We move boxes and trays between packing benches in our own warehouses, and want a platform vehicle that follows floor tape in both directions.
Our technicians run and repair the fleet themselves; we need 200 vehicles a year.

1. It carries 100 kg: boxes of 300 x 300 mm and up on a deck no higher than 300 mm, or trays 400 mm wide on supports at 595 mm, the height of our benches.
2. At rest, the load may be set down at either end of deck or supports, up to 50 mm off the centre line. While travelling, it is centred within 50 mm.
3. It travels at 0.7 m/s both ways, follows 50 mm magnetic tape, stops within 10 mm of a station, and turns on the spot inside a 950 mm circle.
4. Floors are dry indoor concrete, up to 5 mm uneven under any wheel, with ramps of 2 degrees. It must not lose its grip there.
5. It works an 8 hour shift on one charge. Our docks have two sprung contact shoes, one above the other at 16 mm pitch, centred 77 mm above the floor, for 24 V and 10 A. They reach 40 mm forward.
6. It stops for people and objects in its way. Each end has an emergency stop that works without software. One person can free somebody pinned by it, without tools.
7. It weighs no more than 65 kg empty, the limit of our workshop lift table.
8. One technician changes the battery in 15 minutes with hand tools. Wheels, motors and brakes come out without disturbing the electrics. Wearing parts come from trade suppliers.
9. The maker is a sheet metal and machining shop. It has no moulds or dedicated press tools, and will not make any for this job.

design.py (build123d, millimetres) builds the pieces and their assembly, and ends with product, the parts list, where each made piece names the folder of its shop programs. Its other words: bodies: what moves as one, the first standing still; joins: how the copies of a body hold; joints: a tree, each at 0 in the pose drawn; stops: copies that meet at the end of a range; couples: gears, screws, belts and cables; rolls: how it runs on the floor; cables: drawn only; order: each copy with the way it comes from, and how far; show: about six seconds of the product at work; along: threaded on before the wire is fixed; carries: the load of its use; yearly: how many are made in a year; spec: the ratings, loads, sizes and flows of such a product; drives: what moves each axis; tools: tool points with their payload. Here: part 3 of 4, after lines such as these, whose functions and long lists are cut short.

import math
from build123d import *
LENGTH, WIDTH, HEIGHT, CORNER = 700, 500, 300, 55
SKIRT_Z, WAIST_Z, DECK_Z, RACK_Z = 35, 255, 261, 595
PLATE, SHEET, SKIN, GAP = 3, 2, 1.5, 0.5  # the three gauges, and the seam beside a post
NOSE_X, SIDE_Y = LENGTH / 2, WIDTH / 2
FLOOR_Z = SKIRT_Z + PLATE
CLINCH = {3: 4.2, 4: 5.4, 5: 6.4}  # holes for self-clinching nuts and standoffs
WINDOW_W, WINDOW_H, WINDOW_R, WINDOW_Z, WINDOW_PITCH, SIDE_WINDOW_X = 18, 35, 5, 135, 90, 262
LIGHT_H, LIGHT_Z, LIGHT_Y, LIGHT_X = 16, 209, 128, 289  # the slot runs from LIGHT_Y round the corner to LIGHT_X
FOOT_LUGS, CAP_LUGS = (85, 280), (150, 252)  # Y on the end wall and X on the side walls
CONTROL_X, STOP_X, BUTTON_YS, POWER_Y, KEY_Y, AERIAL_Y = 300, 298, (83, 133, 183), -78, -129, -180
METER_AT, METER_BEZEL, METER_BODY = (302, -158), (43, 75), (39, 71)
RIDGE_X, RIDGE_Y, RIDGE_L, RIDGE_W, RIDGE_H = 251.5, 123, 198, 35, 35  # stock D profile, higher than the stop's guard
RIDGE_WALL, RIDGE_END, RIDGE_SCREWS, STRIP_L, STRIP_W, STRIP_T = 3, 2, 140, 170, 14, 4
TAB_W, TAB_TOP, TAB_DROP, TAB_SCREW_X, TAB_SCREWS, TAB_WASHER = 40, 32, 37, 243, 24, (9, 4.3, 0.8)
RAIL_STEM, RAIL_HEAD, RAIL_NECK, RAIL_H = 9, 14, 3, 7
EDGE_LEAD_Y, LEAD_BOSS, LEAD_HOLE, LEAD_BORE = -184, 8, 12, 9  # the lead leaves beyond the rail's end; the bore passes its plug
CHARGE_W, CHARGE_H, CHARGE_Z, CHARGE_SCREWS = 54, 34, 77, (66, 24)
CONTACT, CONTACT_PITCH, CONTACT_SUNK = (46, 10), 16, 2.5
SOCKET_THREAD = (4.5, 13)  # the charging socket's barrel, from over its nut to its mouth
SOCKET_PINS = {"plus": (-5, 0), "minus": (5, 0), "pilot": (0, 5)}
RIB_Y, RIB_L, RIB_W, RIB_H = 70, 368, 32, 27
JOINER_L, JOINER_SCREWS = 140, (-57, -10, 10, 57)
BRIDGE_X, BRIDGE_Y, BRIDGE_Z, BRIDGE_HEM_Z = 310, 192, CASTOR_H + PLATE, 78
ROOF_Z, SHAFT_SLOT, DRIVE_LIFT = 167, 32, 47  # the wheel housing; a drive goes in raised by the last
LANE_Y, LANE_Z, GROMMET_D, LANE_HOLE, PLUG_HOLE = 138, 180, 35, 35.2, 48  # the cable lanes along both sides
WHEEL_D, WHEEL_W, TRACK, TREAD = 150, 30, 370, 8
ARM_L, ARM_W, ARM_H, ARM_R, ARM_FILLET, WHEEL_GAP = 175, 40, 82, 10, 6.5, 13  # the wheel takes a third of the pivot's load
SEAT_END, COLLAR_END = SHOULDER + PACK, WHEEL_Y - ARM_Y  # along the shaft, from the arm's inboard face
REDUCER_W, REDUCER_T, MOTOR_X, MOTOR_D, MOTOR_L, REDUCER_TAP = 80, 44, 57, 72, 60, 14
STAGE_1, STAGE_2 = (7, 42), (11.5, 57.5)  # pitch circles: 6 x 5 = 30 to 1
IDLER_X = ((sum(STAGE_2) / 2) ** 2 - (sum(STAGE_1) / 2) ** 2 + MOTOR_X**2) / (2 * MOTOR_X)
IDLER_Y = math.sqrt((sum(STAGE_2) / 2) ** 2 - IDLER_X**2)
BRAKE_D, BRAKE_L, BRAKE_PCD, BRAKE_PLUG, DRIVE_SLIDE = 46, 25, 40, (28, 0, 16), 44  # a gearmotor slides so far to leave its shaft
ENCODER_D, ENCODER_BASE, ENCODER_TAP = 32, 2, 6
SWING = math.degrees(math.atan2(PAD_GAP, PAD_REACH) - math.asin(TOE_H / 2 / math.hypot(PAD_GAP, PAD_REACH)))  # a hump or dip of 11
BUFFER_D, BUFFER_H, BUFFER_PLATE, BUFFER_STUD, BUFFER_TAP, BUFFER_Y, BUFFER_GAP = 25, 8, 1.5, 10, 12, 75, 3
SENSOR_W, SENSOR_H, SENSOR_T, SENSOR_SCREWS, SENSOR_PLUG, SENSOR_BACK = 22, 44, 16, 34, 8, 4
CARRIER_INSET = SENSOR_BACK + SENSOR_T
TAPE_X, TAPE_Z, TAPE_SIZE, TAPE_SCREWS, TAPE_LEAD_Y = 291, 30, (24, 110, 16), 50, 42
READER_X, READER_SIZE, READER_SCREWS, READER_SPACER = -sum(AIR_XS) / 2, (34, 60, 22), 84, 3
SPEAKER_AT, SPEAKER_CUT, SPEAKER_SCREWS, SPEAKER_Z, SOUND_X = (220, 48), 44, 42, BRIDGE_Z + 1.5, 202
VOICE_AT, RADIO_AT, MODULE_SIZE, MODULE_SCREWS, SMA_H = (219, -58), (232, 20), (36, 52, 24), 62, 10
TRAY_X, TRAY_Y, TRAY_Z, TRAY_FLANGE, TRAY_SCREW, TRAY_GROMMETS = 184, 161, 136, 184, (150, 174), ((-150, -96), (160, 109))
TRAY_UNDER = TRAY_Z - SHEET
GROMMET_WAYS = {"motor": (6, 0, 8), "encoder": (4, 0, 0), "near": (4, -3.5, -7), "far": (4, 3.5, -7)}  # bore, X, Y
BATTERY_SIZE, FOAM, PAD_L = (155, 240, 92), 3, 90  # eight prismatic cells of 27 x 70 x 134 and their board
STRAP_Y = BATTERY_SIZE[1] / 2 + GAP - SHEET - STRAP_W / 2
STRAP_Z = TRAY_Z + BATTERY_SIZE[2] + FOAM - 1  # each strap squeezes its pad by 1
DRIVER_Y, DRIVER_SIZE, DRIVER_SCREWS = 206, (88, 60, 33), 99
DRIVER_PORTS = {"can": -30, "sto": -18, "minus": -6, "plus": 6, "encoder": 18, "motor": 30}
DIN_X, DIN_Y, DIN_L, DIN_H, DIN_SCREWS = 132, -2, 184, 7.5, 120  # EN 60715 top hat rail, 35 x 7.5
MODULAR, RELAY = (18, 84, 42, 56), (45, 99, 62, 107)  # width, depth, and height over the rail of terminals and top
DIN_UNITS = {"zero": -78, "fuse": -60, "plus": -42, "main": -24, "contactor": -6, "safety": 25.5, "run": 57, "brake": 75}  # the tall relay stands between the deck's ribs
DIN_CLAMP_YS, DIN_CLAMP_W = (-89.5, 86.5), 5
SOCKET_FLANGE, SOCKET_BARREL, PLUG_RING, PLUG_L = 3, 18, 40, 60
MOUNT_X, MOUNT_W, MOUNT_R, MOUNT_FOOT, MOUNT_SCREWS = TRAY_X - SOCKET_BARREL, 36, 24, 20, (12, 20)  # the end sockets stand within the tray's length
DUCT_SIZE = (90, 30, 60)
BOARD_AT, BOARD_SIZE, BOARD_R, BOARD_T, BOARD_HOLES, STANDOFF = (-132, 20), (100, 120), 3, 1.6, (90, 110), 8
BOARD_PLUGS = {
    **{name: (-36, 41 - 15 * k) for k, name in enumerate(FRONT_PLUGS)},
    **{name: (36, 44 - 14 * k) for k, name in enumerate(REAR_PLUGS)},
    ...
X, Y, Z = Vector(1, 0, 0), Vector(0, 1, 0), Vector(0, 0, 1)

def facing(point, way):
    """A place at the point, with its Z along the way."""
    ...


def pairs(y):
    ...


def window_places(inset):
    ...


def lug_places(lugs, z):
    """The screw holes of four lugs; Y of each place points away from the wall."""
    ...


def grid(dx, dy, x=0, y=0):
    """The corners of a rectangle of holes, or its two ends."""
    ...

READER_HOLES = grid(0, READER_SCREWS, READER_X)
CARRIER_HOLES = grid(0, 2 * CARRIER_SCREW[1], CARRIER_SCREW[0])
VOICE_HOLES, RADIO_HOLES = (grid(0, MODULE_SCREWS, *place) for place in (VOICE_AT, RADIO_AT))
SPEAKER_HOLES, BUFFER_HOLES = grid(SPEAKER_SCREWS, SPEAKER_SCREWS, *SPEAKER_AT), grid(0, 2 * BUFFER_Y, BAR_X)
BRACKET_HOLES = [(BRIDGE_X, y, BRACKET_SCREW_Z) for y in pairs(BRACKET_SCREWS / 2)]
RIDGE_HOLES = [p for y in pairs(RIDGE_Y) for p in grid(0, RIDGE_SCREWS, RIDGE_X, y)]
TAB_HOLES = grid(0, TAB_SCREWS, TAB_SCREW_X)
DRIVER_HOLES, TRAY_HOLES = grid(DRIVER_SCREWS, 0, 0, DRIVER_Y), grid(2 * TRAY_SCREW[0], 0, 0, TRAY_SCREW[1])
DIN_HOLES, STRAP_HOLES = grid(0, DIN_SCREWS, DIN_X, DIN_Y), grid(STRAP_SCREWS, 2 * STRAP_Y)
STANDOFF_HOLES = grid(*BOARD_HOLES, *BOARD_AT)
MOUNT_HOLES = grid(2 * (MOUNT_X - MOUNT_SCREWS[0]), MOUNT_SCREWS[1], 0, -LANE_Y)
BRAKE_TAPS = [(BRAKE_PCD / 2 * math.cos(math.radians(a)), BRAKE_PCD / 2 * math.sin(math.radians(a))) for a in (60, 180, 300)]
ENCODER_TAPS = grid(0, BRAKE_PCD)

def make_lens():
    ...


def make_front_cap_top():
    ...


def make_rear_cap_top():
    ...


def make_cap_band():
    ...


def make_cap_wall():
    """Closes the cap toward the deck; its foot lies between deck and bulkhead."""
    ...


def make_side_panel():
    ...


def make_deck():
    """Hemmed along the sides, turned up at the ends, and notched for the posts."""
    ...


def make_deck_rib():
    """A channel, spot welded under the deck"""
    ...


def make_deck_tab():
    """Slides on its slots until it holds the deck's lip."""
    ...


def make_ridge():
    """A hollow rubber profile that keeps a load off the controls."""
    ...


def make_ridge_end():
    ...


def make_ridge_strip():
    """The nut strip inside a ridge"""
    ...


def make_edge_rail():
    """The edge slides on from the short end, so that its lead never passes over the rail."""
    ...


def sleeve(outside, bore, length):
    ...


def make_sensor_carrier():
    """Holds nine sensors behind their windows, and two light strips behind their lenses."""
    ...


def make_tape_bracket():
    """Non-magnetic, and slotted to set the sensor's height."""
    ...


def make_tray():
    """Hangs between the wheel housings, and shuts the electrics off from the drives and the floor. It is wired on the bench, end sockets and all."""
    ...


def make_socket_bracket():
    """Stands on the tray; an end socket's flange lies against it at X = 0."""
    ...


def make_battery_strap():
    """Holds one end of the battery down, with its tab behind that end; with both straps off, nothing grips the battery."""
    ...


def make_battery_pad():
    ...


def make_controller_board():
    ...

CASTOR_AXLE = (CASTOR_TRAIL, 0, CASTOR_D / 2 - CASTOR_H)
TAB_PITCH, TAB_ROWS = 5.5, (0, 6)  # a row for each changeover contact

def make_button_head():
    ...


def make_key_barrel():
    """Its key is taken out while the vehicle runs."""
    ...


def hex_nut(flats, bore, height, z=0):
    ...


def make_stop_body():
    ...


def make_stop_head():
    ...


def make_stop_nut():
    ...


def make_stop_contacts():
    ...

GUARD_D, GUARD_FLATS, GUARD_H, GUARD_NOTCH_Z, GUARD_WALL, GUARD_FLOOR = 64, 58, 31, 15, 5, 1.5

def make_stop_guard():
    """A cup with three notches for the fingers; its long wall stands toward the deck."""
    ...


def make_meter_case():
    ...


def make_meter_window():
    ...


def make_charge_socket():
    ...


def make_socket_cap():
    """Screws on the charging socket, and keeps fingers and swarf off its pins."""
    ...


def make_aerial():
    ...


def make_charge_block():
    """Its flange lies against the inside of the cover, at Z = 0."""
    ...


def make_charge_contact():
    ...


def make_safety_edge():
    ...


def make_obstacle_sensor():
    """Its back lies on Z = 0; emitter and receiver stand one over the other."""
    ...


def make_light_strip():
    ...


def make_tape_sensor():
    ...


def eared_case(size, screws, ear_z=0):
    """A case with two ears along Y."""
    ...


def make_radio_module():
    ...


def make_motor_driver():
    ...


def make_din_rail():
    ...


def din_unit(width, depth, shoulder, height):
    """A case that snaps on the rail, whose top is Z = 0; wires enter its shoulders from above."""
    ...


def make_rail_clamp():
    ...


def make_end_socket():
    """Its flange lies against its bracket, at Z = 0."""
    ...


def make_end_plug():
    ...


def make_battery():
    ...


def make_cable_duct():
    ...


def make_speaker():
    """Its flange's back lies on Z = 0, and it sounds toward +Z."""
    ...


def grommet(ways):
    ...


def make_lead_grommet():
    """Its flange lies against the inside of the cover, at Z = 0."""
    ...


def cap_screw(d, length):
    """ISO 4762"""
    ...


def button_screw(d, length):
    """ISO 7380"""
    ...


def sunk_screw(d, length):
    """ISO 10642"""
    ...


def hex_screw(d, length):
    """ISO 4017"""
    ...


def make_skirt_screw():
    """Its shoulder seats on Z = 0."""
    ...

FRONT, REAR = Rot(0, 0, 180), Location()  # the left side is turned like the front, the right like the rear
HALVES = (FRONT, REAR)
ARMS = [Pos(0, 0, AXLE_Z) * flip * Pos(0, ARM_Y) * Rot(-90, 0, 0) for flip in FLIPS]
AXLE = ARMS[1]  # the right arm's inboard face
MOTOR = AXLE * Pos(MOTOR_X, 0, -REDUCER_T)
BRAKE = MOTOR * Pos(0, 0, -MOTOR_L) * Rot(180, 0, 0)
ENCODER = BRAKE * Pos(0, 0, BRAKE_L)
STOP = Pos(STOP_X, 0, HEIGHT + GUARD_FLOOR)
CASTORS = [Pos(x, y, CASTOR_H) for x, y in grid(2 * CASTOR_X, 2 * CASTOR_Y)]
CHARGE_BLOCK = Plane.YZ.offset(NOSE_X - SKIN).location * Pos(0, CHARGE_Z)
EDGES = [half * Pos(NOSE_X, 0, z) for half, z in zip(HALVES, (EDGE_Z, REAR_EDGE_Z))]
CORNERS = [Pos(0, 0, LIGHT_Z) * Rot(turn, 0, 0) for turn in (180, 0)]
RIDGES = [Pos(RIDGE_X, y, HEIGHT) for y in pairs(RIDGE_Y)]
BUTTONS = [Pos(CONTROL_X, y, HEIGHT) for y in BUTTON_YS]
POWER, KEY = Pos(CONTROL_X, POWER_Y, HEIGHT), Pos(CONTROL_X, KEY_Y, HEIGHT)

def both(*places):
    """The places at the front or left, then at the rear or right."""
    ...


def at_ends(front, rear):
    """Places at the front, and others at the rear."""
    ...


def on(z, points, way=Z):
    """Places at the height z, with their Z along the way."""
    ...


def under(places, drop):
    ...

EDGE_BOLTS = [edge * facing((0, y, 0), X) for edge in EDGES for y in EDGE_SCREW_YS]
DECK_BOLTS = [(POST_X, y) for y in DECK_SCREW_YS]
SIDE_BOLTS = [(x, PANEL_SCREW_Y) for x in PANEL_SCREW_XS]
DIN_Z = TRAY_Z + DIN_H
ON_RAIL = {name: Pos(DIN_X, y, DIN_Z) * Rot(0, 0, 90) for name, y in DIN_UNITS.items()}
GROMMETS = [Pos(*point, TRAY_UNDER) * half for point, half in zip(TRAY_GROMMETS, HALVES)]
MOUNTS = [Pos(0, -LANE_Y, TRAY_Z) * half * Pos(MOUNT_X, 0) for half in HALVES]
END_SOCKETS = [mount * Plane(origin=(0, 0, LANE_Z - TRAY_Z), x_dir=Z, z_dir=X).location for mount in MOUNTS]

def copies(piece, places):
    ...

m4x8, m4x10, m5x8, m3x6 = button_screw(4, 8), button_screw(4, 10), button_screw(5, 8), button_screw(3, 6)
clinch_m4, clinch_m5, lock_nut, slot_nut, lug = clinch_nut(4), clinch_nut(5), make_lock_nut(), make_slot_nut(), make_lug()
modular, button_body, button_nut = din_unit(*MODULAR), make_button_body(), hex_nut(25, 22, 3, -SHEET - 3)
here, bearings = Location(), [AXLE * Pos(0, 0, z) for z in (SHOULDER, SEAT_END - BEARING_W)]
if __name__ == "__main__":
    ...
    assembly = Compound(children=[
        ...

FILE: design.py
        *copies(lug, both(*lug_places(FOOT_LUGS, FLOOR_Z), *lug_places(CAP_LUGS, WAIST_Z))),  # Lug
        *copies(clinch_m5, both(*lug_places(FOOT_LUGS, FLOOR_Z + PLATE), *lug_places(CAP_LUGS, WAIST_Z + PLATE))),  # Lug nut
        *copies(hex_screw(5, 10), both(*under(lug_places(FOOT_LUGS, FLOOR_Z), PLATE))),  # Cover screw
        *copies(m5x8, both(*under(lug_places(CAP_LUGS, WAIST_Z), SHEET))),  # Cap screw
        *copies(make_lens(), both(*CORNERS)),  # Lens
        FRONT * make_front_cap_top(),  # Front cap top-1
        REAR * make_rear_cap_top(),  # Rear cap top-1
        *copies(make_cap_band(), HALVES),  # Cap band
        *copies(make_cap_wall(), HALVES),  # Cap wall
        *copies(make_ridge(), both(*RIDGES)),  # Ridge
        *copies(make_ridge_end(), both(*[r * Rot(0, 0, a) * Pos(0, RIDGE_L / 2) * Rot(90, 0, 0) for r in RIDGES for a in (180, 0)])),  # Ridge end
        *copies(make_ridge_strip(), both(*[r * Pos(0, 0, RIDGE_WALL) for r in RIDGES])),  # Ridge strip
        *copies(m4x10, both(*on(HEIGHT - SHEET, RIDGE_HOLES, -Z))),  # Ridge screw
        *copies(make_edge_rail(), EDGES),  # Edge rail
        *copies(make_safety_edge(), EDGES),  # Safety edge
        *copies(clinch_m4, under(EDGE_BOLTS, SKIN)),  # Edge nut
        *copies(sunk_screw(4, 12), [p * Pos(0, 0, RAIL_H) for p in EDGE_BOLTS]),  # Edge screw
        *copies(make_lead_grommet(), [edge * facing((-SKIN, EDGE_LEAD_Y, 0), X) for edge in EDGES]),  # Lead grommet
        *copies(button_body, both(*BUTTONS)),  # Button body
        *copies(make_button_head(), both(*BUTTONS)),  # Button head
        *copies(button_nut, both(*BUTTONS)),  # Button nut
        FRONT * POWER * button_body,  # Power switch body-1
        FRONT * POWER * make_button_head(),  # Power switch head-1
        FRONT * POWER * button_nut,  # Power switch nut-1
        KEY * button_body,  # Key switch body-1
        KEY * make_key_barrel(),  # Key switch head-1
        KEY * button_nut,  # Key switch nut-1
        *copies(make_stop_guard(), both(Pos(STOP_X, 0, HEIGHT))),  # Stop guard
        *copies(make_stop_body(), both(STOP)),  # Emergency stop body
        *copies(make_stop_head(), both(STOP)),  # Emergency stop head
        *copies(make_stop_nut(), both(STOP * Pos(0, 0, -GUARD_FLOOR))),  # Emergency stop nut
        *copies(make_stop_contacts(), both(STOP)),  # Emergency stop contacts
        FRONT * Pos(*METER_AT, HEIGHT) * make_meter_case(),  # Voltmeter case-1
        FRONT * Pos(*METER_AT, HEIGHT) * make_meter_window(),  # Voltmeter window-1
        POWER * Pos(0, 0, -SHEET) * make_charge_socket(),  # Charging socket-1
        POWER * hex_nut(23, 20, 2),  # Charging socket nut-1
        POWER * Pos(0, 0, -SHEET) * make_socket_cap(),  # Charging socket cap-1
        Pos(CONTROL_X, AERIAL_Y, HEIGHT) * make_aerial(),  # Aerial-1
        facing((CONTROL_X, AERIAL_Y, HEIGHT - SHEET), -Z) * hex_nut(17, 12, 3),  # Aerial nut-1
        CHARGE_BLOCK * make_charge_block(),  # Charging block-1
        *copies(make_charge_contact(), [CHARGE_BLOCK * Pos(0, v, SKIN + 1 - CONTACT_SUNK) for v in pairs(CONTACT_PITCH / 2)]),  # Charging contact
        *copies(m4x10, [CHARGE_BLOCK * Pos(*p, SKIN) for p in grid(*CHARGE_SCREWS)]),  # Charging block screw
        *copies(make_side_panel(), HALVES),  # Side panel
        *copies(m5x8, both(*on(WAIST_Z, SIDE_BOLTS))),  # Panel screw
        *copies(make_skirt_screw(), both(*on(SKIRT_Z, SIDE_BOLTS, -Z))),  # Skirt screw
        here * make_deck(),  # Deck-1
        *copies(make_deck_rib(), both(Pos(0, RIB_Y, DECK_Z - SHEET))),  # Deck rib
        *copies(m4x10, both(*on(DECK_Z, DECK_BOLTS))),  # Deck screw
        *copies(make_deck_tab(), HALVES),  # Deck tab
        *copies(clinch_m4, both(*on(HEIGHT - SHEET, TAB_HOLES, -Z))),  # Tab nut
        *copies(sleeve(*TAB_WASHER), both(*on(HEIGHT + SHEET, TAB_HOLES))),  # Tab washer
        *copies(cap_screw(4, 8), both(*on(HEIGHT + SHEET + TAB_WASHER[2], TAB_HOLES))),  # Tab screw
        *copies(make_sensor_carrier(), HALVES),  # Sensor carrier
        *copies(m5x8, both(*on(BRIDGE_Z + SKIN, CARRIER_HOLES))),  # Carrier screw
        *copies(make_obstacle_sensor(), both(*window_places(CARRIER_INSET))),  # Obstacle sensor
        *copies(button_screw(3, 8), both(*under([w * Pos(0, v) for w in window_places(CARRIER_INSET) for v in pairs(SENSOR_SCREWS / 2)], SKIN))),  # Sensor screw
        *copies(make_light_strip(), both(*CORNERS)),  # Light strip
        *copies(make_tape_bracket(), HALVES),  # Tape bracket
        *copies(m5x8, both(*[facing(p, X) * Pos(0, 0, SHEET) for p in BRACKET_HOLES])),  # Bracket screw
        *copies(make_tape_sensor(), both(Pos(TAPE_X, 0, TAPE_Z))),  # Tape sensor
        *copies(m4x8, both(*on(TAPE_Z + TAPE_SIZE[2] + SHEET, grid(0, TAPE_SCREWS, TAPE_X)))),  # Tape sensor screw
        Pos(READER_X, 0, TAPE_Z) * eared_case(READER_SIZE, READER_SCREWS, FLOOR_Z + READER_SPACER - TAPE_Z),  # Card reader-1
        *copies(sleeve(8, 4.3, READER_SPACER), on(FLOOR_Z, READER_HOLES)),  # Reader spacer
        *copies(button_screw(4, 12), on(FLOOR_Z + READER_SPACER + 3, READER_HOLES)),  # Reader screw
        FRONT * Pos(*VOICE_AT, BRIDGE_Z) * eared_case(MODULE_SIZE, MODULE_SCREWS),  # Voice module-1
        REAR * Pos(*RADIO_AT, BRIDGE_Z) * make_radio_module(),  # Radio module-1
        *copies(m4x10, at_ends(on(BRIDGE_Z + 3, VOICE_HOLES), on(BRIDGE_Z + 3, RADIO_HOLES))),  # Module screw
        FRONT * facing((*SPEAKER_AT, SPEAKER_Z), -Z) * make_speaker(),  # Loudspeaker-1
        *copies(m3x6, [FRONT * p for p in on(SPEAKER_Z, SPEAKER_HOLES)]),  # Loudspeaker screw
        here * make_tray(),  # Tray-1
        *copies(m5x8, both(*on(ROOF_Z + SHEET, TRAY_HOLES))),  # Tray screw
        *copies(clinch_m4, on(TRAY_UNDER, DIN_HOLES + STRAP_HOLES + MOUNT_HOLES, -Z)),  # Tray nut
        *copies(grommet(GROMMET_WAYS.values()), GROMMETS),  # Tray grommet
        *copies(make_socket_bracket(), MOUNTS),  # Socket bracket
        *copies(m4x8, on(TRAY_Z + SHEET, MOUNT_HOLES)),  # Socket bracket screw
        *copies(make_end_socket(), END_SOCKETS),  # End socket
        *copies(hex_nut(41, GROMMET_D, 4, SHEET), END_SOCKETS),  # End socket nut
        *copies(make_end_plug(), END_SOCKETS),  # End plug
        *copies(sleeve(CLINCH[3], 3, SHEET + STANDOFF), on(TRAY_UNDER, STANDOFF_HOLES)),  # Standoff
        Pos(*BOARD_AT, TRAY_Z + STANDOFF) * make_controller_board(),  # Controller board-1
        *copies(m3x6, on(TRAY_Z + STANDOFF + BOARD_T, STANDOFF_HOLES)),  # Board screw
        *copies(make_motor_driver(), both(Pos(0, DRIVER_Y, ROOF_Z))),  # Motor driver
        *copies(m4x8, both(*on(ROOF_Z + 3, DRIVER_HOLES))),  # Driver screw

        Pos(DIN_X, DIN_Y, DIN_Z) * Rot(0, 0, 90) * make_din_rail(),  # DIN rail-1
        *copies(button_screw(4, 6), on(TRAY_Z + 1, DIN_HOLES)),  # DIN rail screw
        ON_RAIL["fuse"] * modular,  # Fuse block-1
        ON_RAIL["contactor"] * modular,  # Drive contactor-1
        ON_RAIL["main"] * modular,  # Main relay-1
        ON_RAIL["run"] * modular,  # Run relay-1
        ON_RAIL["plus"] * modular,  # Plus terminal block-1
        ON_RAIL["zero"] * modular,  # Minus terminal block-1
        ON_RAIL["brake"] * modular,  # Brake terminal block-1
        ON_RAIL["safety"] * din_unit(*RELAY),  # Safety relay-1
        *copies(make_rail_clamp(), [Pos(DIN_X, y, DIN_Z) * Rot(0, 0, 90) for y in DIN_CLAMP_YS]),  # Rail clamp
        *copies(make_cable_duct(), both(Pos(0, LANE_Y, TRAY_Z))),  # Cable duct
        Pos(0, 0, TRAY_Z) * make_battery(),  # Battery-1
        *copies(make_battery_strap(), both(Pos(0, STRAP_Y))),  # Battery strap
        *copies(make_battery_pad(), both(Pos(0, STRAP_Y, STRAP_Z - FOAM))),  # Battery pad
        *copies(m4x8, on(TRAY_Z + SHEET, STRAP_HOLES)),  # Strap screw
    ])


# ======== Parts list
ORANGE, BLACK, ZINC, BRIGHT = "#e8601c paint", "#1b1c1e paint", "zinc steel", "aluminium"
GEARMOTOR = "brushless DC motor 24 V 100 W 3000 rpm with Hall sensors, on a flat hollow-shaft gearbox 30:1, bore 15"
BRAKE_UNIT = "spring-applied brake 0.5 N m, 24 V, bore 6, 46 x 25, with a socket for its lead and two M3 holes for an encoder"
ENCODER_UNIT = "incremental encoder kit 5 V, 1000 lines, on an aluminium base with two ears, push-on hub, bore 6"
WHEEL_UNIT = "drive wheel 150 x 30, cast polyurethane tread on an aluminium centre, bore 20 H7 with keyway 6, 150 kg"
CASTOR_UNIT = "plate castor with double ball race, crowned wheel 75 x 25 of hard polyurethane (75 Shore D), 100 high, 75 kg"
BUFFER_UNIT = "rubber buffer 25 x 8, 70 Shore A, bonded to a steel plate with a stud M6 x 10"
BUTTON_UNIT = "panel push button 22 mm, momentary, flush, two changeover contacts, 5 A"
POWER_UNIT = "panel push button 22 mm, latching, flush, 5 A, lit 24 V"
KEY_UNIT = "panel key switch 22 mm, flush, 2 positions, maintained, key withdrawn in both, 5 A"
STOP_UNIT = "emergency stop button 16 mm, 30 mm head, twist release, 2 NC"
METER_UNIT = "panel voltmeter and charge gauge 8 to 100 V, snap-in, cut-out 71 x 39"
SOCKET_UNIT = "round charging socket, M20 barrel, 3 pins, 10 A"
AERIAL_UNIT = "puck aerial 2.4 GHz, M12 stud, 0.5 m lead with SMA plug"
CHARGE_UNIT = "charging contact block 24 V 10 A, 2 poles, with a sense lead, and blocking diodes for its contacts and for a second inlet"
END_SOCKET_UNIT = "round panel socket, M35 barrel, keyed, 19 female contacts, 13 A"
PITCH = {3: 0.5, 4: 0.7, 5: 0.8, 6: 1, 8: 1.25}


def made(material, finish, *names):
    return {name: {"folder": name.lower().replace(" ", "_"), "material": material, "finish": finish} for name in names}


def standard(size, *names, **more):
    return {name: {"bought": size, **more} for name in names}


def unit(sold_as, material, finish, grams, **more):
    return {"bought": sold_as, "material": material, "finish": finish, "grams": grams, **more}


def thread(d, z0, z1, points=((0, 0),), male=False):
    return [{"male": male, "d": d, "pitch": PITCH.get(d, 1), "from": [*p, z0], "to": [*p, z1]} for p in points]


def button_pieces(name, sold_as, finish):
    return {
        f"{name} body": unit(sold_as, "stainless steel 304", "stainless steel", 28.8, threads=thread(22, 0, -16, male=True)),
        f"{name} head": unit(sold_as, "stainless steel 304", finish, 4.8),
        f"{name} nut": unit(sold_as, "brass", "nickel", 5, threads=thread(22, -SHEET, -SHEET - 3)),
    }


PIECES = {
    **made("mild steel S235", ORANGE, "Base plate", "Front bulkhead", "Rear bulkhead", "Castor bridge", "Rear shelf", "Wheel housing", "Side rail", "Pivot lug",
           "Stiffener", "Seat brace", "Lug"),
    **made("steel DC01", ORANGE, "Front cover", "Rear cover", "Cover flange", "Side panel", "Deck tab"),
    **made("steel DC01", BLACK, "Front cap top", "Rear cap top", "Cap band", "Cap wall"),
    **made("steel DC01", "#333437 paint", "Deck", "Deck rib"),
    **made("acrylic", "white plastic", "Lens"),
    **made("rubber EPDM", "black rubber", "Ridge", "Ridge end"),  # cut from stock profile and sheet
    **made("mild steel S235", ZINC, "Ridge strip"),
    **made("aluminium 6063-T6", BRIGHT, "Edge rail", "Lower post", "Upper post", "Crossbar"),
    **made("aluminium 5052-H32", BRIGHT, "Sensor carrier", "Tape bracket", "Tray", "Socket bracket", "Battery strap"),
    **made("foam", "black rubber", "Battery pad"),
    **made("aluminium 6061-T6", BRIGHT, "Swing arm", "Castor beam"),
    **made("steel C45", "blackened steel", "Wheel shaft", "Pivot pin", "Inner spacer", "Outer spacer", "End washer"),
    **made("FR4", "green plastic", "Controller board"),
    **made("mild steel S235", ORANGE, "Bridge cheek", "Axle lug"),
    **made("aluminium 6061-T6", BRIGHT, "Front axle"),
    **standard("CLINCH M4", "Deck nut", "Edge nut", "Tab nut", "Tray nut", "Reader nut", "Module nut", "Driver nut"),
    **standard("CLINCH M5", "Rail nut", "Housing nut", "Panel nut", "Carrier nut", "Bracket nut", "Lug nut"),
    # Screws that meet neither PC nor ABS, both guide nuts and both buffer studs go in with medium thread locker, which has no join of its own
    # It would crack those plastics: the sensor screws go in dry, and the module and reader screws have a polyamide locking patch (DIN 267-28)
    **standard("STANDOFF M3x10", "Standoff"),
    **standard("ISO7380 M3x6", "Board screw", "Loudspeaker screw"),
    **standard("ISO7380 M3x8", "Sensor screw"),
    **standard("ISO7380 M4x6", "DIN rail screw"),
    **standard("ISO7380 M4x8", "Tape sensor screw", "Driver screw", "Strap screw", "Socket bracket screw"),
    **standard("ISO7380 M4x10", "Ridge screw", "Charging block screw", "Deck screw", "Module screw"),
    **standard("ISO7380 M4x12", "Reader screw"),
    **standard("ISO7380 M5x8", "Cap screw", "Panel screw", "Carrier screw", "Bracket screw", "Tray screw"),
    **standard("ISO7380 M8x12", "Post screw"),
    **standard("ISO7380 M8x16", "Castor screw"),
    **standard("ISO7380 M8x20", "Post foot screw"),
    **standard("ISO4762 M3x6", "Encoder screw"),
    **standard("ISO4762 M3x30", "Brake screw"),
    **standard("ISO4762 M4x8", "Tab screw", finish="stainless steel"),
    **standard("ISO4762 M6x55", "Reducer screw"),
    **standard("ISO4762 M8x16", "Crossbar screw", "Gusset screw", finish=ZINC),
    **standard("ISO4762 M8x30", "Beam screw"),
    **standard("ISO10642 M4x12", "Edge screw"),
    **standard("ISO10642 M8x20", "Wheel screw"),
    **standard("ISO4026 M6x10", "Joining screw", finish="blackened steel"),
    **standard("ISO4017 M5x10", "Cover screw"),  # a spanner reaches these and the skirt screws while the vehicle stands on the floor
    **standard("ISO4017 M8x80", "Guide bolt"),
    **standard("ISO7089 M4", "Tab washer", finish="stainless steel"),
    **standard("ISO4032 M8", "Guide nut"),
    **standard("ISO7040 M8", "Pad nut"),
    **standard("BEARING 6204", "Bearing inner ring", "Bearing outer ring"),
    **{name: unit("T-slot nut for profile, slot 8, M8, drop-in with ball, steel", "mild steel", ZINC, 12.6, threads=thread(8, 1.2, -6.4))
       for name in ("Post nut", "Crossbar nut", "Gusset nut")},
    "Skirt screw": unit("hexagon flange screw with a shoulder 8 x 4, thread M5 x 6", "mild steel", ZINC, 5.2, threads=thread(5, 0, -6, male=True)),
    "Pad washer": unit("large washer ISO7093 M8, 24 x 2, zinc steel", "mild steel", ZINC, 6.2),
    "Stop pad": unit("round rubber spacer, outside 20, bore 8, 10 long", "rubber EPDM", "black rubber", 3.2),
    "Bulkhead grommet": unit("rubber grommet for a 35 mm hole, 35 x 28, 2 mm panel", "rubber", "black rubber", 5.3, flexible=True),
    "Tray grommet": unit("split rubber grommet for a 35 mm hole, sealing one 6 mm and three 4 mm cables, 2 mm panel", "rubber", "black rubber", 9, flexible=True),
    "Bridge grommet": unit("nylon snap bush for a 19.1 mm hole, bore 15.9, panels to 3.2", "PA6", "black plastic", 1.2, flexible=True),
    "Shelf grommet": unit("nylon snap bush for a 19.1 mm hole, bore 15.9, panels to 2.2", "PA6", "black plastic", 1.2, flexible=True),
    "Lead grommet": unit("rubber sleeve grommet for a 12 mm hole, bore 9, 1.5 mm panel", "rubber", "black rubber", 0.3, flexible=True),
    "Hub": unit(WHEEL_UNIT, "aluminium", BRIGHT, 510),
    "Tyre": unit(WHEEL_UNIT, "TPU", "#3a3a3c plastic", 125),
    "Castor plate": unit(CASTOR_UNIT, ZINC, ZINC, 153),
    "Castor fork": unit(CASTOR_UNIT, ZINC, ZINC, 194),
    "Castor wheel": unit(CASTOR_UNIT, "TPU", "dark grey plastic", 87),
    "Buffer stud": unit(BUFFER_UNIT, "mild steel", ZINC, 8, threads=thread(6, 0, -BUFFER_STUD, male=True)),
    "Buffer": unit(BUFFER_UNIT, "rubber NR", "black rubber", 3.8),
    "Pivot bush": unit("flanged composite bush 12 x 14 x 12, flange 20", "mild steel strip with sintered bronze and PTFE lining", "tin-plated steel", 4.9),
    "Pin circlip": unit("shaft circlip DIN 471 12 x 1, groove 11.5 x 1.1", "spring steel", "blackened steel", 0.5, flexible=True),
    "Shaft circlip": unit("shaft circlip DIN 471 20 x 1.2, groove 19 x 1.3", "spring steel", "blackened steel", 1.3, flexible=True),
    "Bore circlip": unit("bore circlip DIN 472 47 x 1.75, groove 49.5 x 1.85", "spring steel", "blackened steel", 6.5, flexible=True),
    "Reducer key": unit("parallel key DIN6885 A 5 x 5 x 25, steel C45", "steel C45", "bright steel", 4.7),
    "Wheel key": unit("parallel key DIN6885 A 6 x 6 x 22, steel C45", "steel C45", "bright steel", 5.8),
    "Reducer case": unit(GEARMOTOR, "aluminium A380", "light grey paint", 750),
    "Reducer output": unit(GEARMOTOR, "case-hardening steel 16MnCr5", "steel", 330),
    "Reducer countershaft": unit(GEARMOTOR, "case-hardening steel 16MnCr5", "steel", 105),
    "Motor stator": unit(GEARMOTOR, "steel", BLACK, 820, threads=thread(3, -MOTOR_L, 9.5 - MOTOR_L, BRAKE_TAPS)),
    "Motor rotor": unit(GEARMOTOR, "steel", "steel", 330),
    "Brake body": unit(BRAKE_UNIT, "mild steel S235", ZINC, 148, threads=thread(3, BRAKE_L, BRAKE_L - ENCODER_TAP, ENCODER_TAPS)),
    "Brake plate": unit(BRAKE_UNIT, "mild steel S235", "steel", 29),
    "Brake disc": unit(BRAKE_UNIT, "steel hub, aluminium disc with linings", "black plastic", 13),
    "Encoder base": unit(ENCODER_UNIT, "aluminium", BRIGHT, 4),
    "Encoder housing": unit(ENCODER_UNIT, "PC", "black plastic", 10),
    "Encoder disc": unit(ENCODER_UNIT, "aluminium", BRIGHT, 3),
    "Joining bar": unit("inside joining bar for profile, slot 8, 140 long, 4 x M6", "mild steel", ZINC, 80, threads=thread(6, 2.8, -5, [(x, 0) for x in JOINER_SCREWS])),
    "Gusset": unit("die-cast corner bracket 38 x 38 x 36 for profile, slot 8", "aluminium A380", BRIGHT, 46),
    "Post cap": unit("end cap for profile 40 x 40, barbed peg", "PA6", "black plastic", 6),
    "Safety edge": unit("pressure-sensitive safety edge 26 x 25 x 390, 24 V, 8.2 kohm end resistor, 1 m lead with 8.5 mm snap plug", "rubber EPDM", "black rubber", 150),
    **button_pieces("Button", BUTTON_UNIT, "stainless steel"),
    **button_pieces("Power switch", POWER_UNIT, "#e2564e plastic"),
    **button_pieces("Key switch", KEY_UNIT, "nickel"),
    "Stop guard": unit("guard cup for an emergency stop, 64 across, 16 mm hole", "PA6", "#e9a416 plastic", 24),
    "Emergency stop body": unit(STOP_UNIT, "PA6", "black plastic", 5, threads=thread(16, -9.5, -0.5, male=True)),
    "Emergency stop head": unit(STOP_UNIT, "PA6", "#c22b35 plastic", 6),
    "Emergency stop nut": unit(STOP_UNIT, "PA6", "grey plastic", 1.5, threads=thread(16, -SHEET, -SHEET - 3.9)),
    "Emergency stop contacts": unit(STOP_UNIT, "PA6", "grey plastic", 5),
    "Voltmeter case": unit(METER_UNIT, "ABS", "black plastic", 38),
    "Voltmeter window": unit(METER_UNIT, "acrylic", "#b3203f plastic", 3),
    "Charging socket": unit(SOCKET_UNIT, "zinc", "black plastic", 19, threads=thread(20, 0, SOCKET_THREAD[1], male=True)),
    "Charging socket nut": unit(SOCKET_UNIT, "brass", "nickel", 2.4, threads=thread(20, 0, 2)),
    "Charging socket cap": unit("screw-on dust cap M20 for a round socket", "PA6", "black plastic", 2.2, threads=thread(20, *SOCKET_THREAD)),
    "Aerial": unit(AERIAL_UNIT, "ABS", "black plastic", 16, threads=thread(12, -12, 0, male=True)),
    "Aerial nut": unit(AERIAL_UNIT, "brass", "nickel", 3.5, threads=thread(12, 0, 3)),
    "Charging block": unit(CHARGE_UNIT, "PA6-GF30", "black plastic", 70, threads=thread(4, 0, -15, grid(*CHARGE_SCREWS))),
    "Charging contact": unit(CHARGE_UNIT, "copper", "copper", 16),
    "Obstacle sensor": unit("time-of-flight distance sensor 3 m, RS-485, 24 V 0.4 W", "PC", "black plastic", 16, threads=thread(3, 0, 8, grid(0, SENSOR_SCREWS))),
    "Light strip": unit("addressable LED strip 5 V 1.5 W, 10 wide, self-adhesive", "silicone", "white plastic", 4),
    "Tape sensor": unit("magnetic guide sensor, 8 points, RS-485, 24 V 1 W", "aluminium", "black plastic", 95,
                        threads=thread(4, TAPE_SIZE[2], TAPE_SIZE[2] - 8, grid(0, TAPE_SCREWS))),
    "Card reader": unit("RFID card reader 13.56 MHz, RS-485, 24 V 1.5 W", "ABS", "black plastic", 70),
    "Reader spacer": unit("round spacer M4 x 3, bore 4.3, outside 8, nylon", "PA6", "white plastic", 0.1),
    "Voice module": unit("voice module with 5 W amplifier, RS-485, 24 V", "ABS", "grey plastic", 50),
    "Radio module": unit("Wi-Fi serial module 2.4 GHz, RS-485, SMA socket, 24 V 2 W", "ABS", "blue plastic", 50),
    "Loudspeaker": unit("voice loudspeaker, 52 square, 8 ohm, 5 W", "steel", "black paint", 105),
    "Motor driver": unit("brushless motor driver 24 V, 10 A, 20 A peak, CAN, two-channel safe torque off, inrush limiter and encoder input", "aluminium", BLACK, 210),
    "DIN rail": unit("top hat rail EN 60715, 35 x 7.5 x 184", "mild steel", ZINC, 64),
    "Rail clamp": unit("DIN rail end clamp, snap-on, 5 wide", "PA6", "grey plastic", 5),
    "Fuse block": unit("DIN rail fuse block with four blade fuses, 30 A, 15 A and two of 2 A", "PA6", "light grey plastic", 62),
    "Drive contactor": unit("DIN rail contactor 32 A, 2 NO with mirror contact, coil 24 V", "PA6", "light grey plastic", 120),
    "Main relay": unit("DIN rail power relay 32 A, coil 24 V", "PA6", "light grey plastic", 95),
    "Run relay": unit("DIN rail relay 6 A, 2 NO, coil 24 V 0.7 W", "PA6", "light grey plastic", 60),
    "Plus terminal block": unit("DIN rail distribution terminal block 40 A, with 3 A fused branches", "PA6", "red plastic", 55),
    "Minus terminal block": unit("DIN rail distribution terminal block 40 A", "PA6", "blue plastic", 50),
    "Brake terminal block": unit("DIN rail plug-in terminal block for two brake coils, with a diode in each of its two feeds, and 47 V varistors across the coils", "PA6", "grey plastic", 40),
    "Safety relay": unit("safety relay 24 V, 45 x 99 x 114.5, two stop channels, two 8.2 kohm edge inputs, monitored hand reset, 3 NO and a message contact", "PA6", "yellow plastic", 300),
    "End socket": unit(END_SOCKET_UNIT, "PA6-GF30", "black plastic", 24, threads=thread(GROMMET_D, 0, SOCKET_BARREL, male=True)),
    "End socket nut": unit(END_SOCKET_UNIT, "PA6-GF30", "black plastic", 3, threads=thread(GROMMET_D, SHEET, SHEET + 4)),
    "End plug": unit("round cable plug with screwed ring M35 and cable clamp, keyed, 19 pins, 13 A", "PA6-GF30", "black plastic", 48,
                     threads=thread(GROMMET_D, SOCKET_BARREL - 9, SOCKET_BARREL)),
    "Cable duct": unit("slotted cable duct 30 x 60 x 90, self-adhesive", "PVC", "grey plastic", 28),
    "Battery": unit("lithium iron phosphate battery 25.6 V 20 Ah, with handle, protection board, thermistor, RS-485 and a remote on line", "ABS", "#24508f plastic", 4300),
}

# ======== What moves, and what holds
ENDS, SIDES, SIGNS = ("front", "rear"), ("left", "right"), (-1, 1)
BRIDGES, BUSHES, PROPS = ("Castor bridge-1", "Rear shelf-1"), ("Bridge grommet-1", "Shelf grommet-1"), ("Stiffener", "Seat brace")
ON_BASE = (("Bridge cheek-1", "Bridge cheek-2"), ("Rear shelf-1",))


def some(piece, numbers):
    return [f"{piece}-{n}" for n in numbers]


def of(piece, k, each=1):
    """The copies in the k-th lot of a piece that has so many in each."""
    return some(piece, range(k * each + 1, (k + 1) * each + 1))


def one(piece, k=0):
    return f"{piece}-{k + 1}"


def own(h, piece):
    """The piece that is made for one end only."""
    return f"{ENDS[h].title()} {piece}-1"


def joined(how, many, host):
    return [[copy, host, how] for copy in many]


def half_joins(h):
    cover, top, web, bridge = own(h, "cover"), own(h, "cap top"), own(h, "bulkhead"), BRIDGES[h]
    arm, shaft, housing = one("Swing arm", h), one("Wheel shaft", h), one("Wheel housing", h)
    return [
        # MIG stitch welds
        *joined("weld", [web, *ON_BASE[h], housing, *of("Pivot lug", h, 2)], "Base plate-1"),
        *joined("weld", [bridge, *of(PROPS[h], 0, 2), *of("Wheel housing", 0, 2), *of("Side rail", 0, 2)], web),
        *joined("weld", of("Pivot lug", h, 2), "Rear bulkhead-1"),
        [one("Pivot lug", 3 * h), housing, "weld"],
        *joined("weld", [one("Stiffener", h), one("Bridge cheek", h), one("Axle lug", h)], "Castor bridge-1"),
        *joined("weld", ["Front bulkhead-1", *of("Axle lug", 0, 2)], one("Bridge cheek", h)),
        # TIG, ground flush outside
        *joined("weld", [one("Cover flange", h), *of("Lug", 2 * h, 4)], cover),
        *joined("weld", [top, one("Cap wall", h), *of("Lug", 2 * h + 1, 4)], one("Cap band", h)),
        [one("Cap wall", h), top, "weld"],
        [one("Deck rib", h), "Deck-1", "weld"],  # spot welds
        *joined("press", of("Deck nut", h, 4), web),
        *joined("press", of("Rail nut", h, 4), one("Side rail", h)),
        *joined("press", [*of("Panel nut", h, 4), one("Reader nut", h)], "Base plate-1"),
        *joined("press", [*of("Module nut", h, 2), *of("Carrier nut", h, 2), *of("Bracket nut", h, 2)], bridge),
        *[[nut, lug, "press"] for nut, lug in zip(of("Lug nut", h, 8), of("Lug", h, 8))],
        *joined("press", of("Housing nut", h, 2) + of("Driver nut", h, 2), housing),
        *joined("press", [*of("Edge nut", h, 5), one("Lead grommet", h)], cover),
        *joined("press", of("Tab nut", h, 2), top),
        *joined("press", of("Pivot bush", h, 2), arm),
        *joined("press", [*of("Bearing inner ring", h, 2), one("Reducer key", h), one("Wheel key", h)], shaft),
        *joined("press", of("Stop pad", h, 2), one("Guide bolt", h)),
        [one("Encoder disc", h), one("Motor rotor", h), "press"],
        *[[cap, post, "press"] for cap, post in zip(of("Post cap", h, 2), of("Upper post", h, 2))],
        [one("Safety edge", h), one("Edge rail", h), "press"],
        *joined("glue", of("Lens", h, 2), cover),
        *joined("glue", of("Light strip", h, 2), one("Sensor carrier", h)),
        *[join for k in (2 * h, 2 * h + 1) for join in joined("glue", of("Ridge end", k, 2), one("Ridge", k))],
        [one("Cable duct", h), "Tray-1", "glue"],
        [one("Battery pad", h), one("Battery strap", h), "glue"],
        [one("Bulkhead grommet", h), web, "snap"],
        [BUSHES[h], bridge, "snap"],
        [one("Tray grommet", h), "Tray-1", "snap"],
    ]


DIN_COPIES = ["Fuse block-1", "Drive contactor-1", "Main relay-1", "Run relay-1", "Plus terminal block-1", "Minus terminal block-1", "Brake terminal block-1",
              "Safety relay-1", *of("Rail clamp", 0, 2)]
ARM_PIECES = {"Swing arm": 1, "Castor beam": 1, "Beam screw": 2, "Pivot bush": 2, "Bearing outer ring": 2, "Outer spacer": 1, "Bore circlip": 1,
              "Reducer case": 1, "Reducer screw": 4, "Motor stator": 1, "Brake body": 1, "Brake plate": 1, "Brake screw": 3, "Encoder base": 1, "Encoder housing": 1,
              "Encoder screw": 2}
WHEEL_PIECES = {"Wheel shaft": 1, "Bearing inner ring": 2, "Inner spacer": 1, "Shaft circlip": 1, "Reducer key": 1, "Wheel key": 1, "Hub": 1, "Tyre": 1,
                "End washer": 1, "Wheel screw": 1, "Reducer output": 1}
ROTOR_PIECES = {"Motor rotor": 1, "Brake disc": 1, "Encoder disc": 1}
AXLE_COPIES = ["Front axle-1", *of("Pivot bush", 2, 2), *of("Buffer stud", 0, 2), *of("Buffer", 0, 2), *of("Castor plate", 0, 2), *of("Castor screw", 0, 8)]
PUSHED = {  # the head of each control, its place and its stroke
    **{f"{end} stop": (one("Emergency stop head", h), HALVES[h] * STOP, 4) for h, end in enumerate(ENDS)},
    **{f"button {k + 1}": (one("Button head", k), place, 3) for k, place in enumerate(both(*BUTTONS))},
    "power switch": ("Power switch head-1", FRONT * POWER, 3),
}


def drive_bodies(h):
    lots = {"arm": ARM_PIECES, "wheel": WHEEL_PIECES, "countershaft": {"Reducer countershaft": 1}, "rotor": ROTOR_PIECES}
    bodies = {f"{SIDES[h]} {body}": [copy for piece, each in lot.items() for copy in of(piece, h, each)] for body, lot in lots.items()}
    bodies[f"{SIDES[h]} arm"] += [one("Castor plate", 2 + h), *of("Castor screw", 2 + h, 4)]
    return bodies


def hinge(name, on_body, moves, place, axis, **more):
    return {"name": name, "type": "hinge", "on": on_body, "moves": moves, "at": place.position, "axis": axis, **more}


def drive_joints(h):
    side, axle = SIDES[h], HALVES[h] * AXLE
    return [
        hinge(f"{side} suspension", "frame", f"{side} arm", ARMS[h] * Pos(ARM_L, 0, ARM_W / 2), Y, range=[-SWING, SWING]),  # the floor rocks it
        hinge(f"{side} wheel", f"{side} arm", f"{side} wheel", axle * Pos(0, 0, COLLAR_END + WHEEL_W / 2), Y),
        hinge(f"{side} countershaft", f"{side} arm", f"{side} countershaft", axle * Pos(IDLER_X, IDLER_Y, -REDUCER_T / 2), Y),
        hinge(f"{side} rotor", f"{side} arm", f"{side} rotor", HALVES[h] * MOTOR, Y),
    ]


def castor_joints(k):
    base, fork, wheel = ("front axle", "front axle", "left arm", "right arm")[k], f"castor {k + 1} fork", f"castor {k + 1} wheel"
    return [hinge(f"castor {k + 1} swivel", base, fork, CASTORS[k], Z), hinge(wheel, fork, wheel, CASTORS[k] * Pos(CASTOR_AXLE), Y)]


def drive_couples(h):
    side = SIDES[h]
    return [
        {"follows": f"{side} countershaft", "drive": f"{side} wheel", "ratio": -STAGE_2[1] / STAGE_2[0], "between": [one("Reducer countershaft", h), one("Reducer output", h)], "unit": True},
        {"follows": f"{side} rotor", "drive": f"{side} countershaft", "ratio": -STAGE_1[1] / STAGE_1[0], "between": [one("Motor rotor", h), one("Reducer countershaft", h)], "unit": True},
    ]


# ======== Harness
# Cable ties are left off
RED, BLUE, GREY, YELLOW, DARK = "red plastic", "blue plastic", "grey plastic", "yellow plastic", "black rubber"
POWER_D, CORE, THIN, FINE, SLEEVE = 3.6, 4, 3, 2, 10  # 2.5 mm2 wire; screened cable; thin lead or 1.5 mm2 wire; control wire; an end's harness
CABLE_BEND, LANE_PITCH, DUCT_MOUTH = 3.2, 7.5, DUCT_SIZE[0] / 2 + 8
PORT_Z, BOARD_Z, POLE_Z = ROOF_Z + DRIVER_SIZE[2] - 1, TRAY_Z + STANDOFF + BOARD_T, TRAY_Z + BATTERY_SIZE[2] - 16
TIERS = [197 + 4.25 * k for k in range(8)]  # wires cross the bay at these heights, under the deck's ribs
CAP_TIERS, BUTTON_TABS = (230, 236, 242, 248), HEIGHT - 37
SOCKET_X, PLUG_X = MOUNT_X - SOCKET_FLANGE, MOUNT_X + PLUG_L
LOOP_X, LOOP_Y, FAN_OUT = 305, -10, (240, -75, 215)


def cable(d, finish, *corners, loose_from=()):
    """Straight runs from corner to corner, bent to a radius of just over three diameters; a loop may lead to the first from a moving body."""
    points = [Vector(p) for p in corners]
    ways = [(b - a).normalized() for a, b in zip(points, points[1:])]
    through = [*loose_from, ["frame", points[0], ways[0]]]
    for p, a, b in zip(points[1:], ways, ways[1:]):
        reach = CABLE_BEND * d * math.tan(math.radians(a.get_angle(b)) / 2)
        through += [["frame", p - a * reach, a], ["frame", p + b * reach, b]]
    return {"d": d, "finish": finish, "through": [*through, ["frame", points[-1], ways[-1]]]}


def leave(point, z):
    """Straight up or down from a terminal to the height z."""
    x, y, _ = Vector(point)
    return [point, (x, y, z)]


def enter(point, z):
    return leave(point, z)[::-1]


def hop(a, b, z):
    return [*leave(a, z), *enter(b, z)]


def lane(side, across, level, *xs):
    """Points on one of the ways through a duct, and through the grommets or sockets in line with it."""
    return [(x, side * LANE_Y + across * LANE_PITCH, LANE_Z + level * LANE_PITCH) for x in xs]


def at(h, x, y, z):
    """A point of the rear or right half, turned to the half h."""
    return Vector(SIGNS[h] * x, SIGNS[h] * y, z)


def terminal(name, dx, dy):
    return Vector(DIN_X + dx, DIN_UNITS[name] + dy, DIN_Z + (RELAY if name == "safety" else MODULAR)[2] - 1)


def port(h, name):
    return at(h, DRIVER_PORTS[name], DRIVER_Y + 8 - DRIVER_SIZE[1] / 2, PORT_Z)


def plug(name, dx=0):
    return Vector(BOARD_AT[0] + BOARD_PLUGS[name][0] + dx, BOARD_AT[1] + BOARD_PLUGS[name][1], BOARD_Z)


def way_up(h, name):
    """Under one of the ways through a tray grommet."""
    _, dx, dy = GROMMET_WAYS[name]
    return (GROMMETS[h] * Pos(dx, dy, -4)).position


def link(a, b, tier):
    return hop(a, b, TIERS[tier])


def to_driver(start, h, name, tier):
    """Round the battery's corner to a driver."""
    return [*leave(start, TIERS[tier]), (start.X, SIGNS[h] * LANE_Y, TIERS[tier]), *enter(port(h, name), TIERS[tier])]


def forward(start, tier, across, level, x=-SOCKET_X):
    """From a terminal on the rail, down into the left duct and forward to x, or to the front socket."""
    mouth, end = lane(-1, across, level, DUCT_MOUTH, x)
    return [*leave(start, TIERS[tier]), (start.X, mouth[1], TIERS[tier]), mouth, end]


def to_board(start, tier, across, level, end):
    way = forward(start, tier, across, level, end.X)
    return [*way, *enter(end, way[-1][2])]


def to_rear(start, tier, across, level):
    """From a terminal on the rail, down into the left lane, and back to the rear socket."""
    x = min(start.X, SOCKET_X - 16)
    return [*leave(start, TIERS[tier]), (x, -LANE_Y + 40, TIERS[tier]), *lane(-1, across, level, x, SOCKET_X)]


def from_socket(h, across, level, end):
    """From an end socket along the left lane, and across to a plug of the controller."""
    way = lane(-1, across, level, SIGNS[h] * SOCKET_X, end.X)
    return [*way, *enter(end, way[-1][2])]


def from_board(name, across, level, x):
    """From a plug of the controller into the right lane, and along it to x; the cables fan out, so that they pass side by side."""
    start = plug(name)
    fan = math.copysign((LANE_Y / 2 - start.Y) / 2, BOARD_AT[0] - start.X)
    way = lane(1, across, level, start.X + fan, x)
    return [*leave(start, way[0][2]), *way]


def power_cables():
    poles = ((RED, terminal("fuse", -27, -4)), (BLUE, terminal("zero", -27, 4)))
    return [
        *[cable(POWER_D, colour, (BATTERY_SIZE[0] / 2 + 7, end.Y, POLE_Z), *enter(end, POLE_Z)) for colour, end in poles],
        cable(POWER_D, RED, *link(terminal("fuse", 37, 4), terminal("main", 27, -4), 0)),
        cable(POWER_D, RED, *link(terminal("main", -37, 4), terminal("plus", -37, -4), 0)),
        cable(POWER_D, RED, *link(terminal("plus", 37, 4), terminal("contactor", 27, 4), 0)),  # the right pole
        cable(POWER_D, RED, *link(terminal("plus", 37, -4), terminal("contactor", 37, -4), 1)),  # the left pole
        cable(POWER_D, RED, *to_driver(terminal("contactor", -37, 4), 1, "plus", 4)),
        cable(POWER_D, RED, *to_driver(terminal("contactor", -27, -4), 0, "plus", 7)),
        cable(POWER_D, BLUE, *to_driver(terminal("zero", -37, -4), 1, "minus", 6)),
        cable(POWER_D, BLUE, *to_driver(terminal("zero", 27, -4), 0, "minus", 7)),
        cable(FINE, RED, *link(terminal("plus", 27, 4), terminal("safety", 34, -16), 4)),
        cable(FINE, BLUE, *link(terminal("zero", 27, 4), terminal("safety", 44, -16), 4)),
        cable(FINE, RED, *to_board(terminal("plus", -27, -4), 4, -1, -2, plug("supply", -1.25))),
        cable(FINE, BLUE, *to_board(terminal("zero", -37, 4), 0, -1, -3, plug("supply", 1.25))),
        cable(FINE, RED, *forward(terminal("fuse", -27, 4), 5, -1, -1)),  # to the power switch
        cable(THIN, GREY, *forward(terminal("main", -27, -4), 6, 0, 1)),  # and from it to the coil
        cable(FINE, BLUE, *link(terminal("main", 27, 4), terminal("zero", 37, 4), 1)),
    ]


def charging_cables():
    x, z = -BATTERY_SIZE[0] / 2 - 7, POLE_Z + 1
    return [
        cable(THIN, RED, *to_rear(terminal("fuse", 27, -4), 2, 0, 1)),
        cable(THIN, BLUE, *to_rear(terminal("zero", 37, -4), 0, 0, 0)),
        cable(THIN, GREY, *from_socket(1, 1, -1, plug("charge"))),  # pilot pin and dock sense
        cable(THIN, GREY, (x, -62, z), (plug("battery").X, -62, z), *enter(plug("battery"), z)),
        cable(THIN, DARK, (x, -70, z), (x - 15, -70, z), *lane(-1, 1, 1, x - 15, SOCKET_X)),  # the battery's on line, to the key switch
    ]


def safety_cables():
    return [
        cable(THIN, YELLOW, *link(terminal("safety", -44, -8), terminal("contactor", -37, -4), 5)),  # coil and mirror contact
        cable(THIN, YELLOW, *link(terminal("safety", 34, 16), terminal("run", 27, 4), 5)),  # two contacts, each in line with one of the run relay's
        cable(FINE, RED, *link(terminal("run", -37, 4), terminal("brake", -27, -4), 0)),  # the brakes' supply
        cable(FINE, BLUE, *link(terminal("brake", -37, -4), terminal("zero", -27, -4), 3)),  # and their return
        cable(THIN, YELLOW, *to_driver(terminal("run", 37, -4), 0, "sto", 3)),
        cable(THIN, YELLOW, *to_driver(terminal("run", -27, 4), 1, "sto", 3)),
        cable(THIN, YELLOW, *to_board(terminal("safety", 44, -8), 5, 0, -3, plug("safety", 3))),  # two cores: the message contact, between pins 4 and 2
        cable(THIN, YELLOW, *to_board(terminal("run", 37, 4), 5, 0, -2, plug("safety"))),  # two cores: the run relay's coil, between 24 V on pin 1 and the permit on pin 3
        cable(CORE, YELLOW, *forward(terminal("safety", -44, 8), 7, -1, 1)),  # stops and reset buttons
        cable(CORE, YELLOW, *to_rear(terminal("safety", -44, -16), 5, -1, 0)),
        cable(THIN, DARK, *forward(terminal("safety", -44, 0), 6, -1, 0)),  # one edge to each input
        cable(THIN, DARK, *to_rear(terminal("safety", 34, -8), 5, -1, 1)),
    ]

def release_cables():
    """From a fuse of its own, out to the release button of each end, and back to the brake coils on the lead's second core."""
    return [
        cable(FINE, RED, *link(terminal("fuse", 27, 4), terminal("brake", 37, 4), 7)),
        cable(THIN, RED, *forward(terminal("brake", 37, -4), 6, 0, 0)),
        cable(THIN, RED, *to_rear(terminal("brake", -37, 4), 7, 0, -1)),
    ]


def from_arm(h, socket):
    """The start of a loop that hangs free from a socket of the drive, long enough for the rocker's whole swing."""
    return [[f"{SIDES[h]} arm", (HALVES[h] * socket).position, X * SIGNS[h]]]


def drive_cables(h):
    sockets = (("motor", 6, DARK, MOTOR * Pos(MOTOR_D / 2 + 6, 0, -35), TIERS[-1] + 8), ("encoder", CORE, GREY, ENCODER * Pos(21, 0, 8), TIERS[-1] + 15))
    return [cable(d, colour, *hop(way_up(h, name), port(h, name), z), loose_from=from_arm(h, socket)) for name, d, colour, socket, z in sockets]


def brake_cables():
    """Both rise through the right grommet to the brake terminal block; the left one crosses under the tray."""
    socket, far, y, z = BRAKE * Pos(BRAKE_PLUG), way_up(1, "far"), 45, TRAY_UNDER - 13
    across = [(-120, 25, z - 24), (-120, y, z), (far.X, y, z), (far.X, far.Y, z)]
    return [
        cable(THIN, RED, *across, *link(far, terminal("brake", 27, 4), 0)[1:], loose_from=from_arm(0, socket)),
        cable(THIN, RED, *link(way_up(1, "near"), terminal("brake", 27, -4), 1), loose_from=from_arm(1, socket)),
    ]


def bus_cables():
    rise, z = way_up(0, "near"), TRAY_UNDER - 17
    return [
        cable(CORE, GREY, *leave((READER_X, 0, TAPE_Z + READER_SIZE[2]), z), (rise.X, rise.Y, z), *link(rise, plug("reader"), 5)[1:]),
        cable(CORE, GREY, *to_driver(plug("left drive"), 0, "can", 6)),
        cable(CORE, GREY, *to_driver(plug("right drive"), 1, "can", 5)),
        cable(THIN, GREY, *from_socket(0, 1, -1, plug("front buttons"))),
        cable(THIN, GREY, *from_socket(1, 1, 0, plug("rear buttons"))),
    ]


def branch(h, d, finish, tier, *corners):
    """From where an end's harness fans out under the cap, across to over the first corner, and on."""
    start = (SIGNS[h] * FAN_OUT[0], *FAN_OUT[1:])
    return cable(d, finish, *hop(start, corners[0], CAP_TIERS[tier]), *corners[1:])


def end_harness(h):
    """All that sits on cover and cap hangs on the end plug; the loop lets the end slide 250 off before it is unplugged."""
    (fan_x, fan_y, fan_z), x, z, under_sensors = FAN_OUT, NOSE_X - 12, EDGES[h].position.Z, WINDOW_Z - 38
    loop = [(PLUG_X, -LANE_Y), (LOOP_X, -LANE_Y), (LOOP_X, LOOP_Y), (fan_x, LOOP_Y), (fan_x, fan_y)]
    edge = [(x, 20 - LIGHT_Y, under_sensors), (x, EDGE_LEAD_Y, under_sensors), (x, EDGE_LEAD_Y, z), (NOSE_X + RAIL_H - 2, EDGE_LEAD_Y, z)]
    return [
        cable(SLEEVE, DARK, *[(SIGNS[h] * u, v, LANE_Z) for u, v in loop], (SIGNS[h] * fan_x, fan_y, fan_z)),
        branch(h, CORE, YELLOW, 3, at(h, STOP_X + 4.4, 6.65, STOP.position.Z - 34)),
        *[branch(h, FINE, YELLOW, 2, at(h, CONTROL_X + dx, BUTTON_YS[0], BUTTON_TABS)) for dx in pairs(TAB_PITCH)],  # reset
        branch(h, THIN, GREY, 1, at(h, CONTROL_X, BUTTON_YS[1], BUTTON_TABS)),  # start and pause
        *[branch(h, THIN, colour, 0, at(h, CONTROL_X, BUTTON_YS[2] + dy, BUTTON_TABS)) for colour, dy in zip((RED, YELLOW), TAB_ROWS)],  # brake release, and its break contact
        branch(h, THIN, DARK, 0, *[at(h, *p) for p in edge]),
    ]


def cap_cables():
    """Power switch and voltmeter in front; key switch, charging socket and contacts behind."""
    switch, meter = at(0, CONTROL_X, POWER_Y, BUTTON_TABS), at(0, *METER_AT, HEIGHT - 22)
    pins = {name: (CONTROL_X + dx, POWER_Y + dy, HEIGHT - SHEET - 13.5) for name, (dx, dy) in SOCKET_PINS.items()}
    x, y = NOSE_X - 9, CHARGE_SCREWS[0] / 2 + 5
    wires = [
        branch(0, CORE, GREY, 1, switch),
        *[cable(1.6, colour, *hop(switch + X * dx, meter + X * dx, CAP_TIERS[3])) for colour, dx in ((RED, TAB_PITCH), (BLUE, -TAB_PITCH))],
        branch(1, THIN, DARK, 3, (CONTROL_X, KEY_Y, BUTTON_TABS)),
        branch(1, FINE, GREY, 3, pins["pilot"]),
        branch(1, FINE, GREY, 0, (x, -y - 8, CHARGE_Z + 10), (x, -y, CHARGE_Z + 10)),  # dock sense
    ]
    for tier, colour, pin, u in ((1, RED, "plus", x - 3.5), (2, BLUE, "minus", x + 3.5)):
        wires += [
            branch(1, THIN, colour, tier, (u, -y - 14, CHARGE_Z), (u, -y, CHARGE_Z)),
            cable(THIN, colour, (u, y, CHARGE_Z), *hop((u, y + 14, CHARGE_Z), pins[pin], CAP_TIERS[0] - 7)),
        ]
    return wires
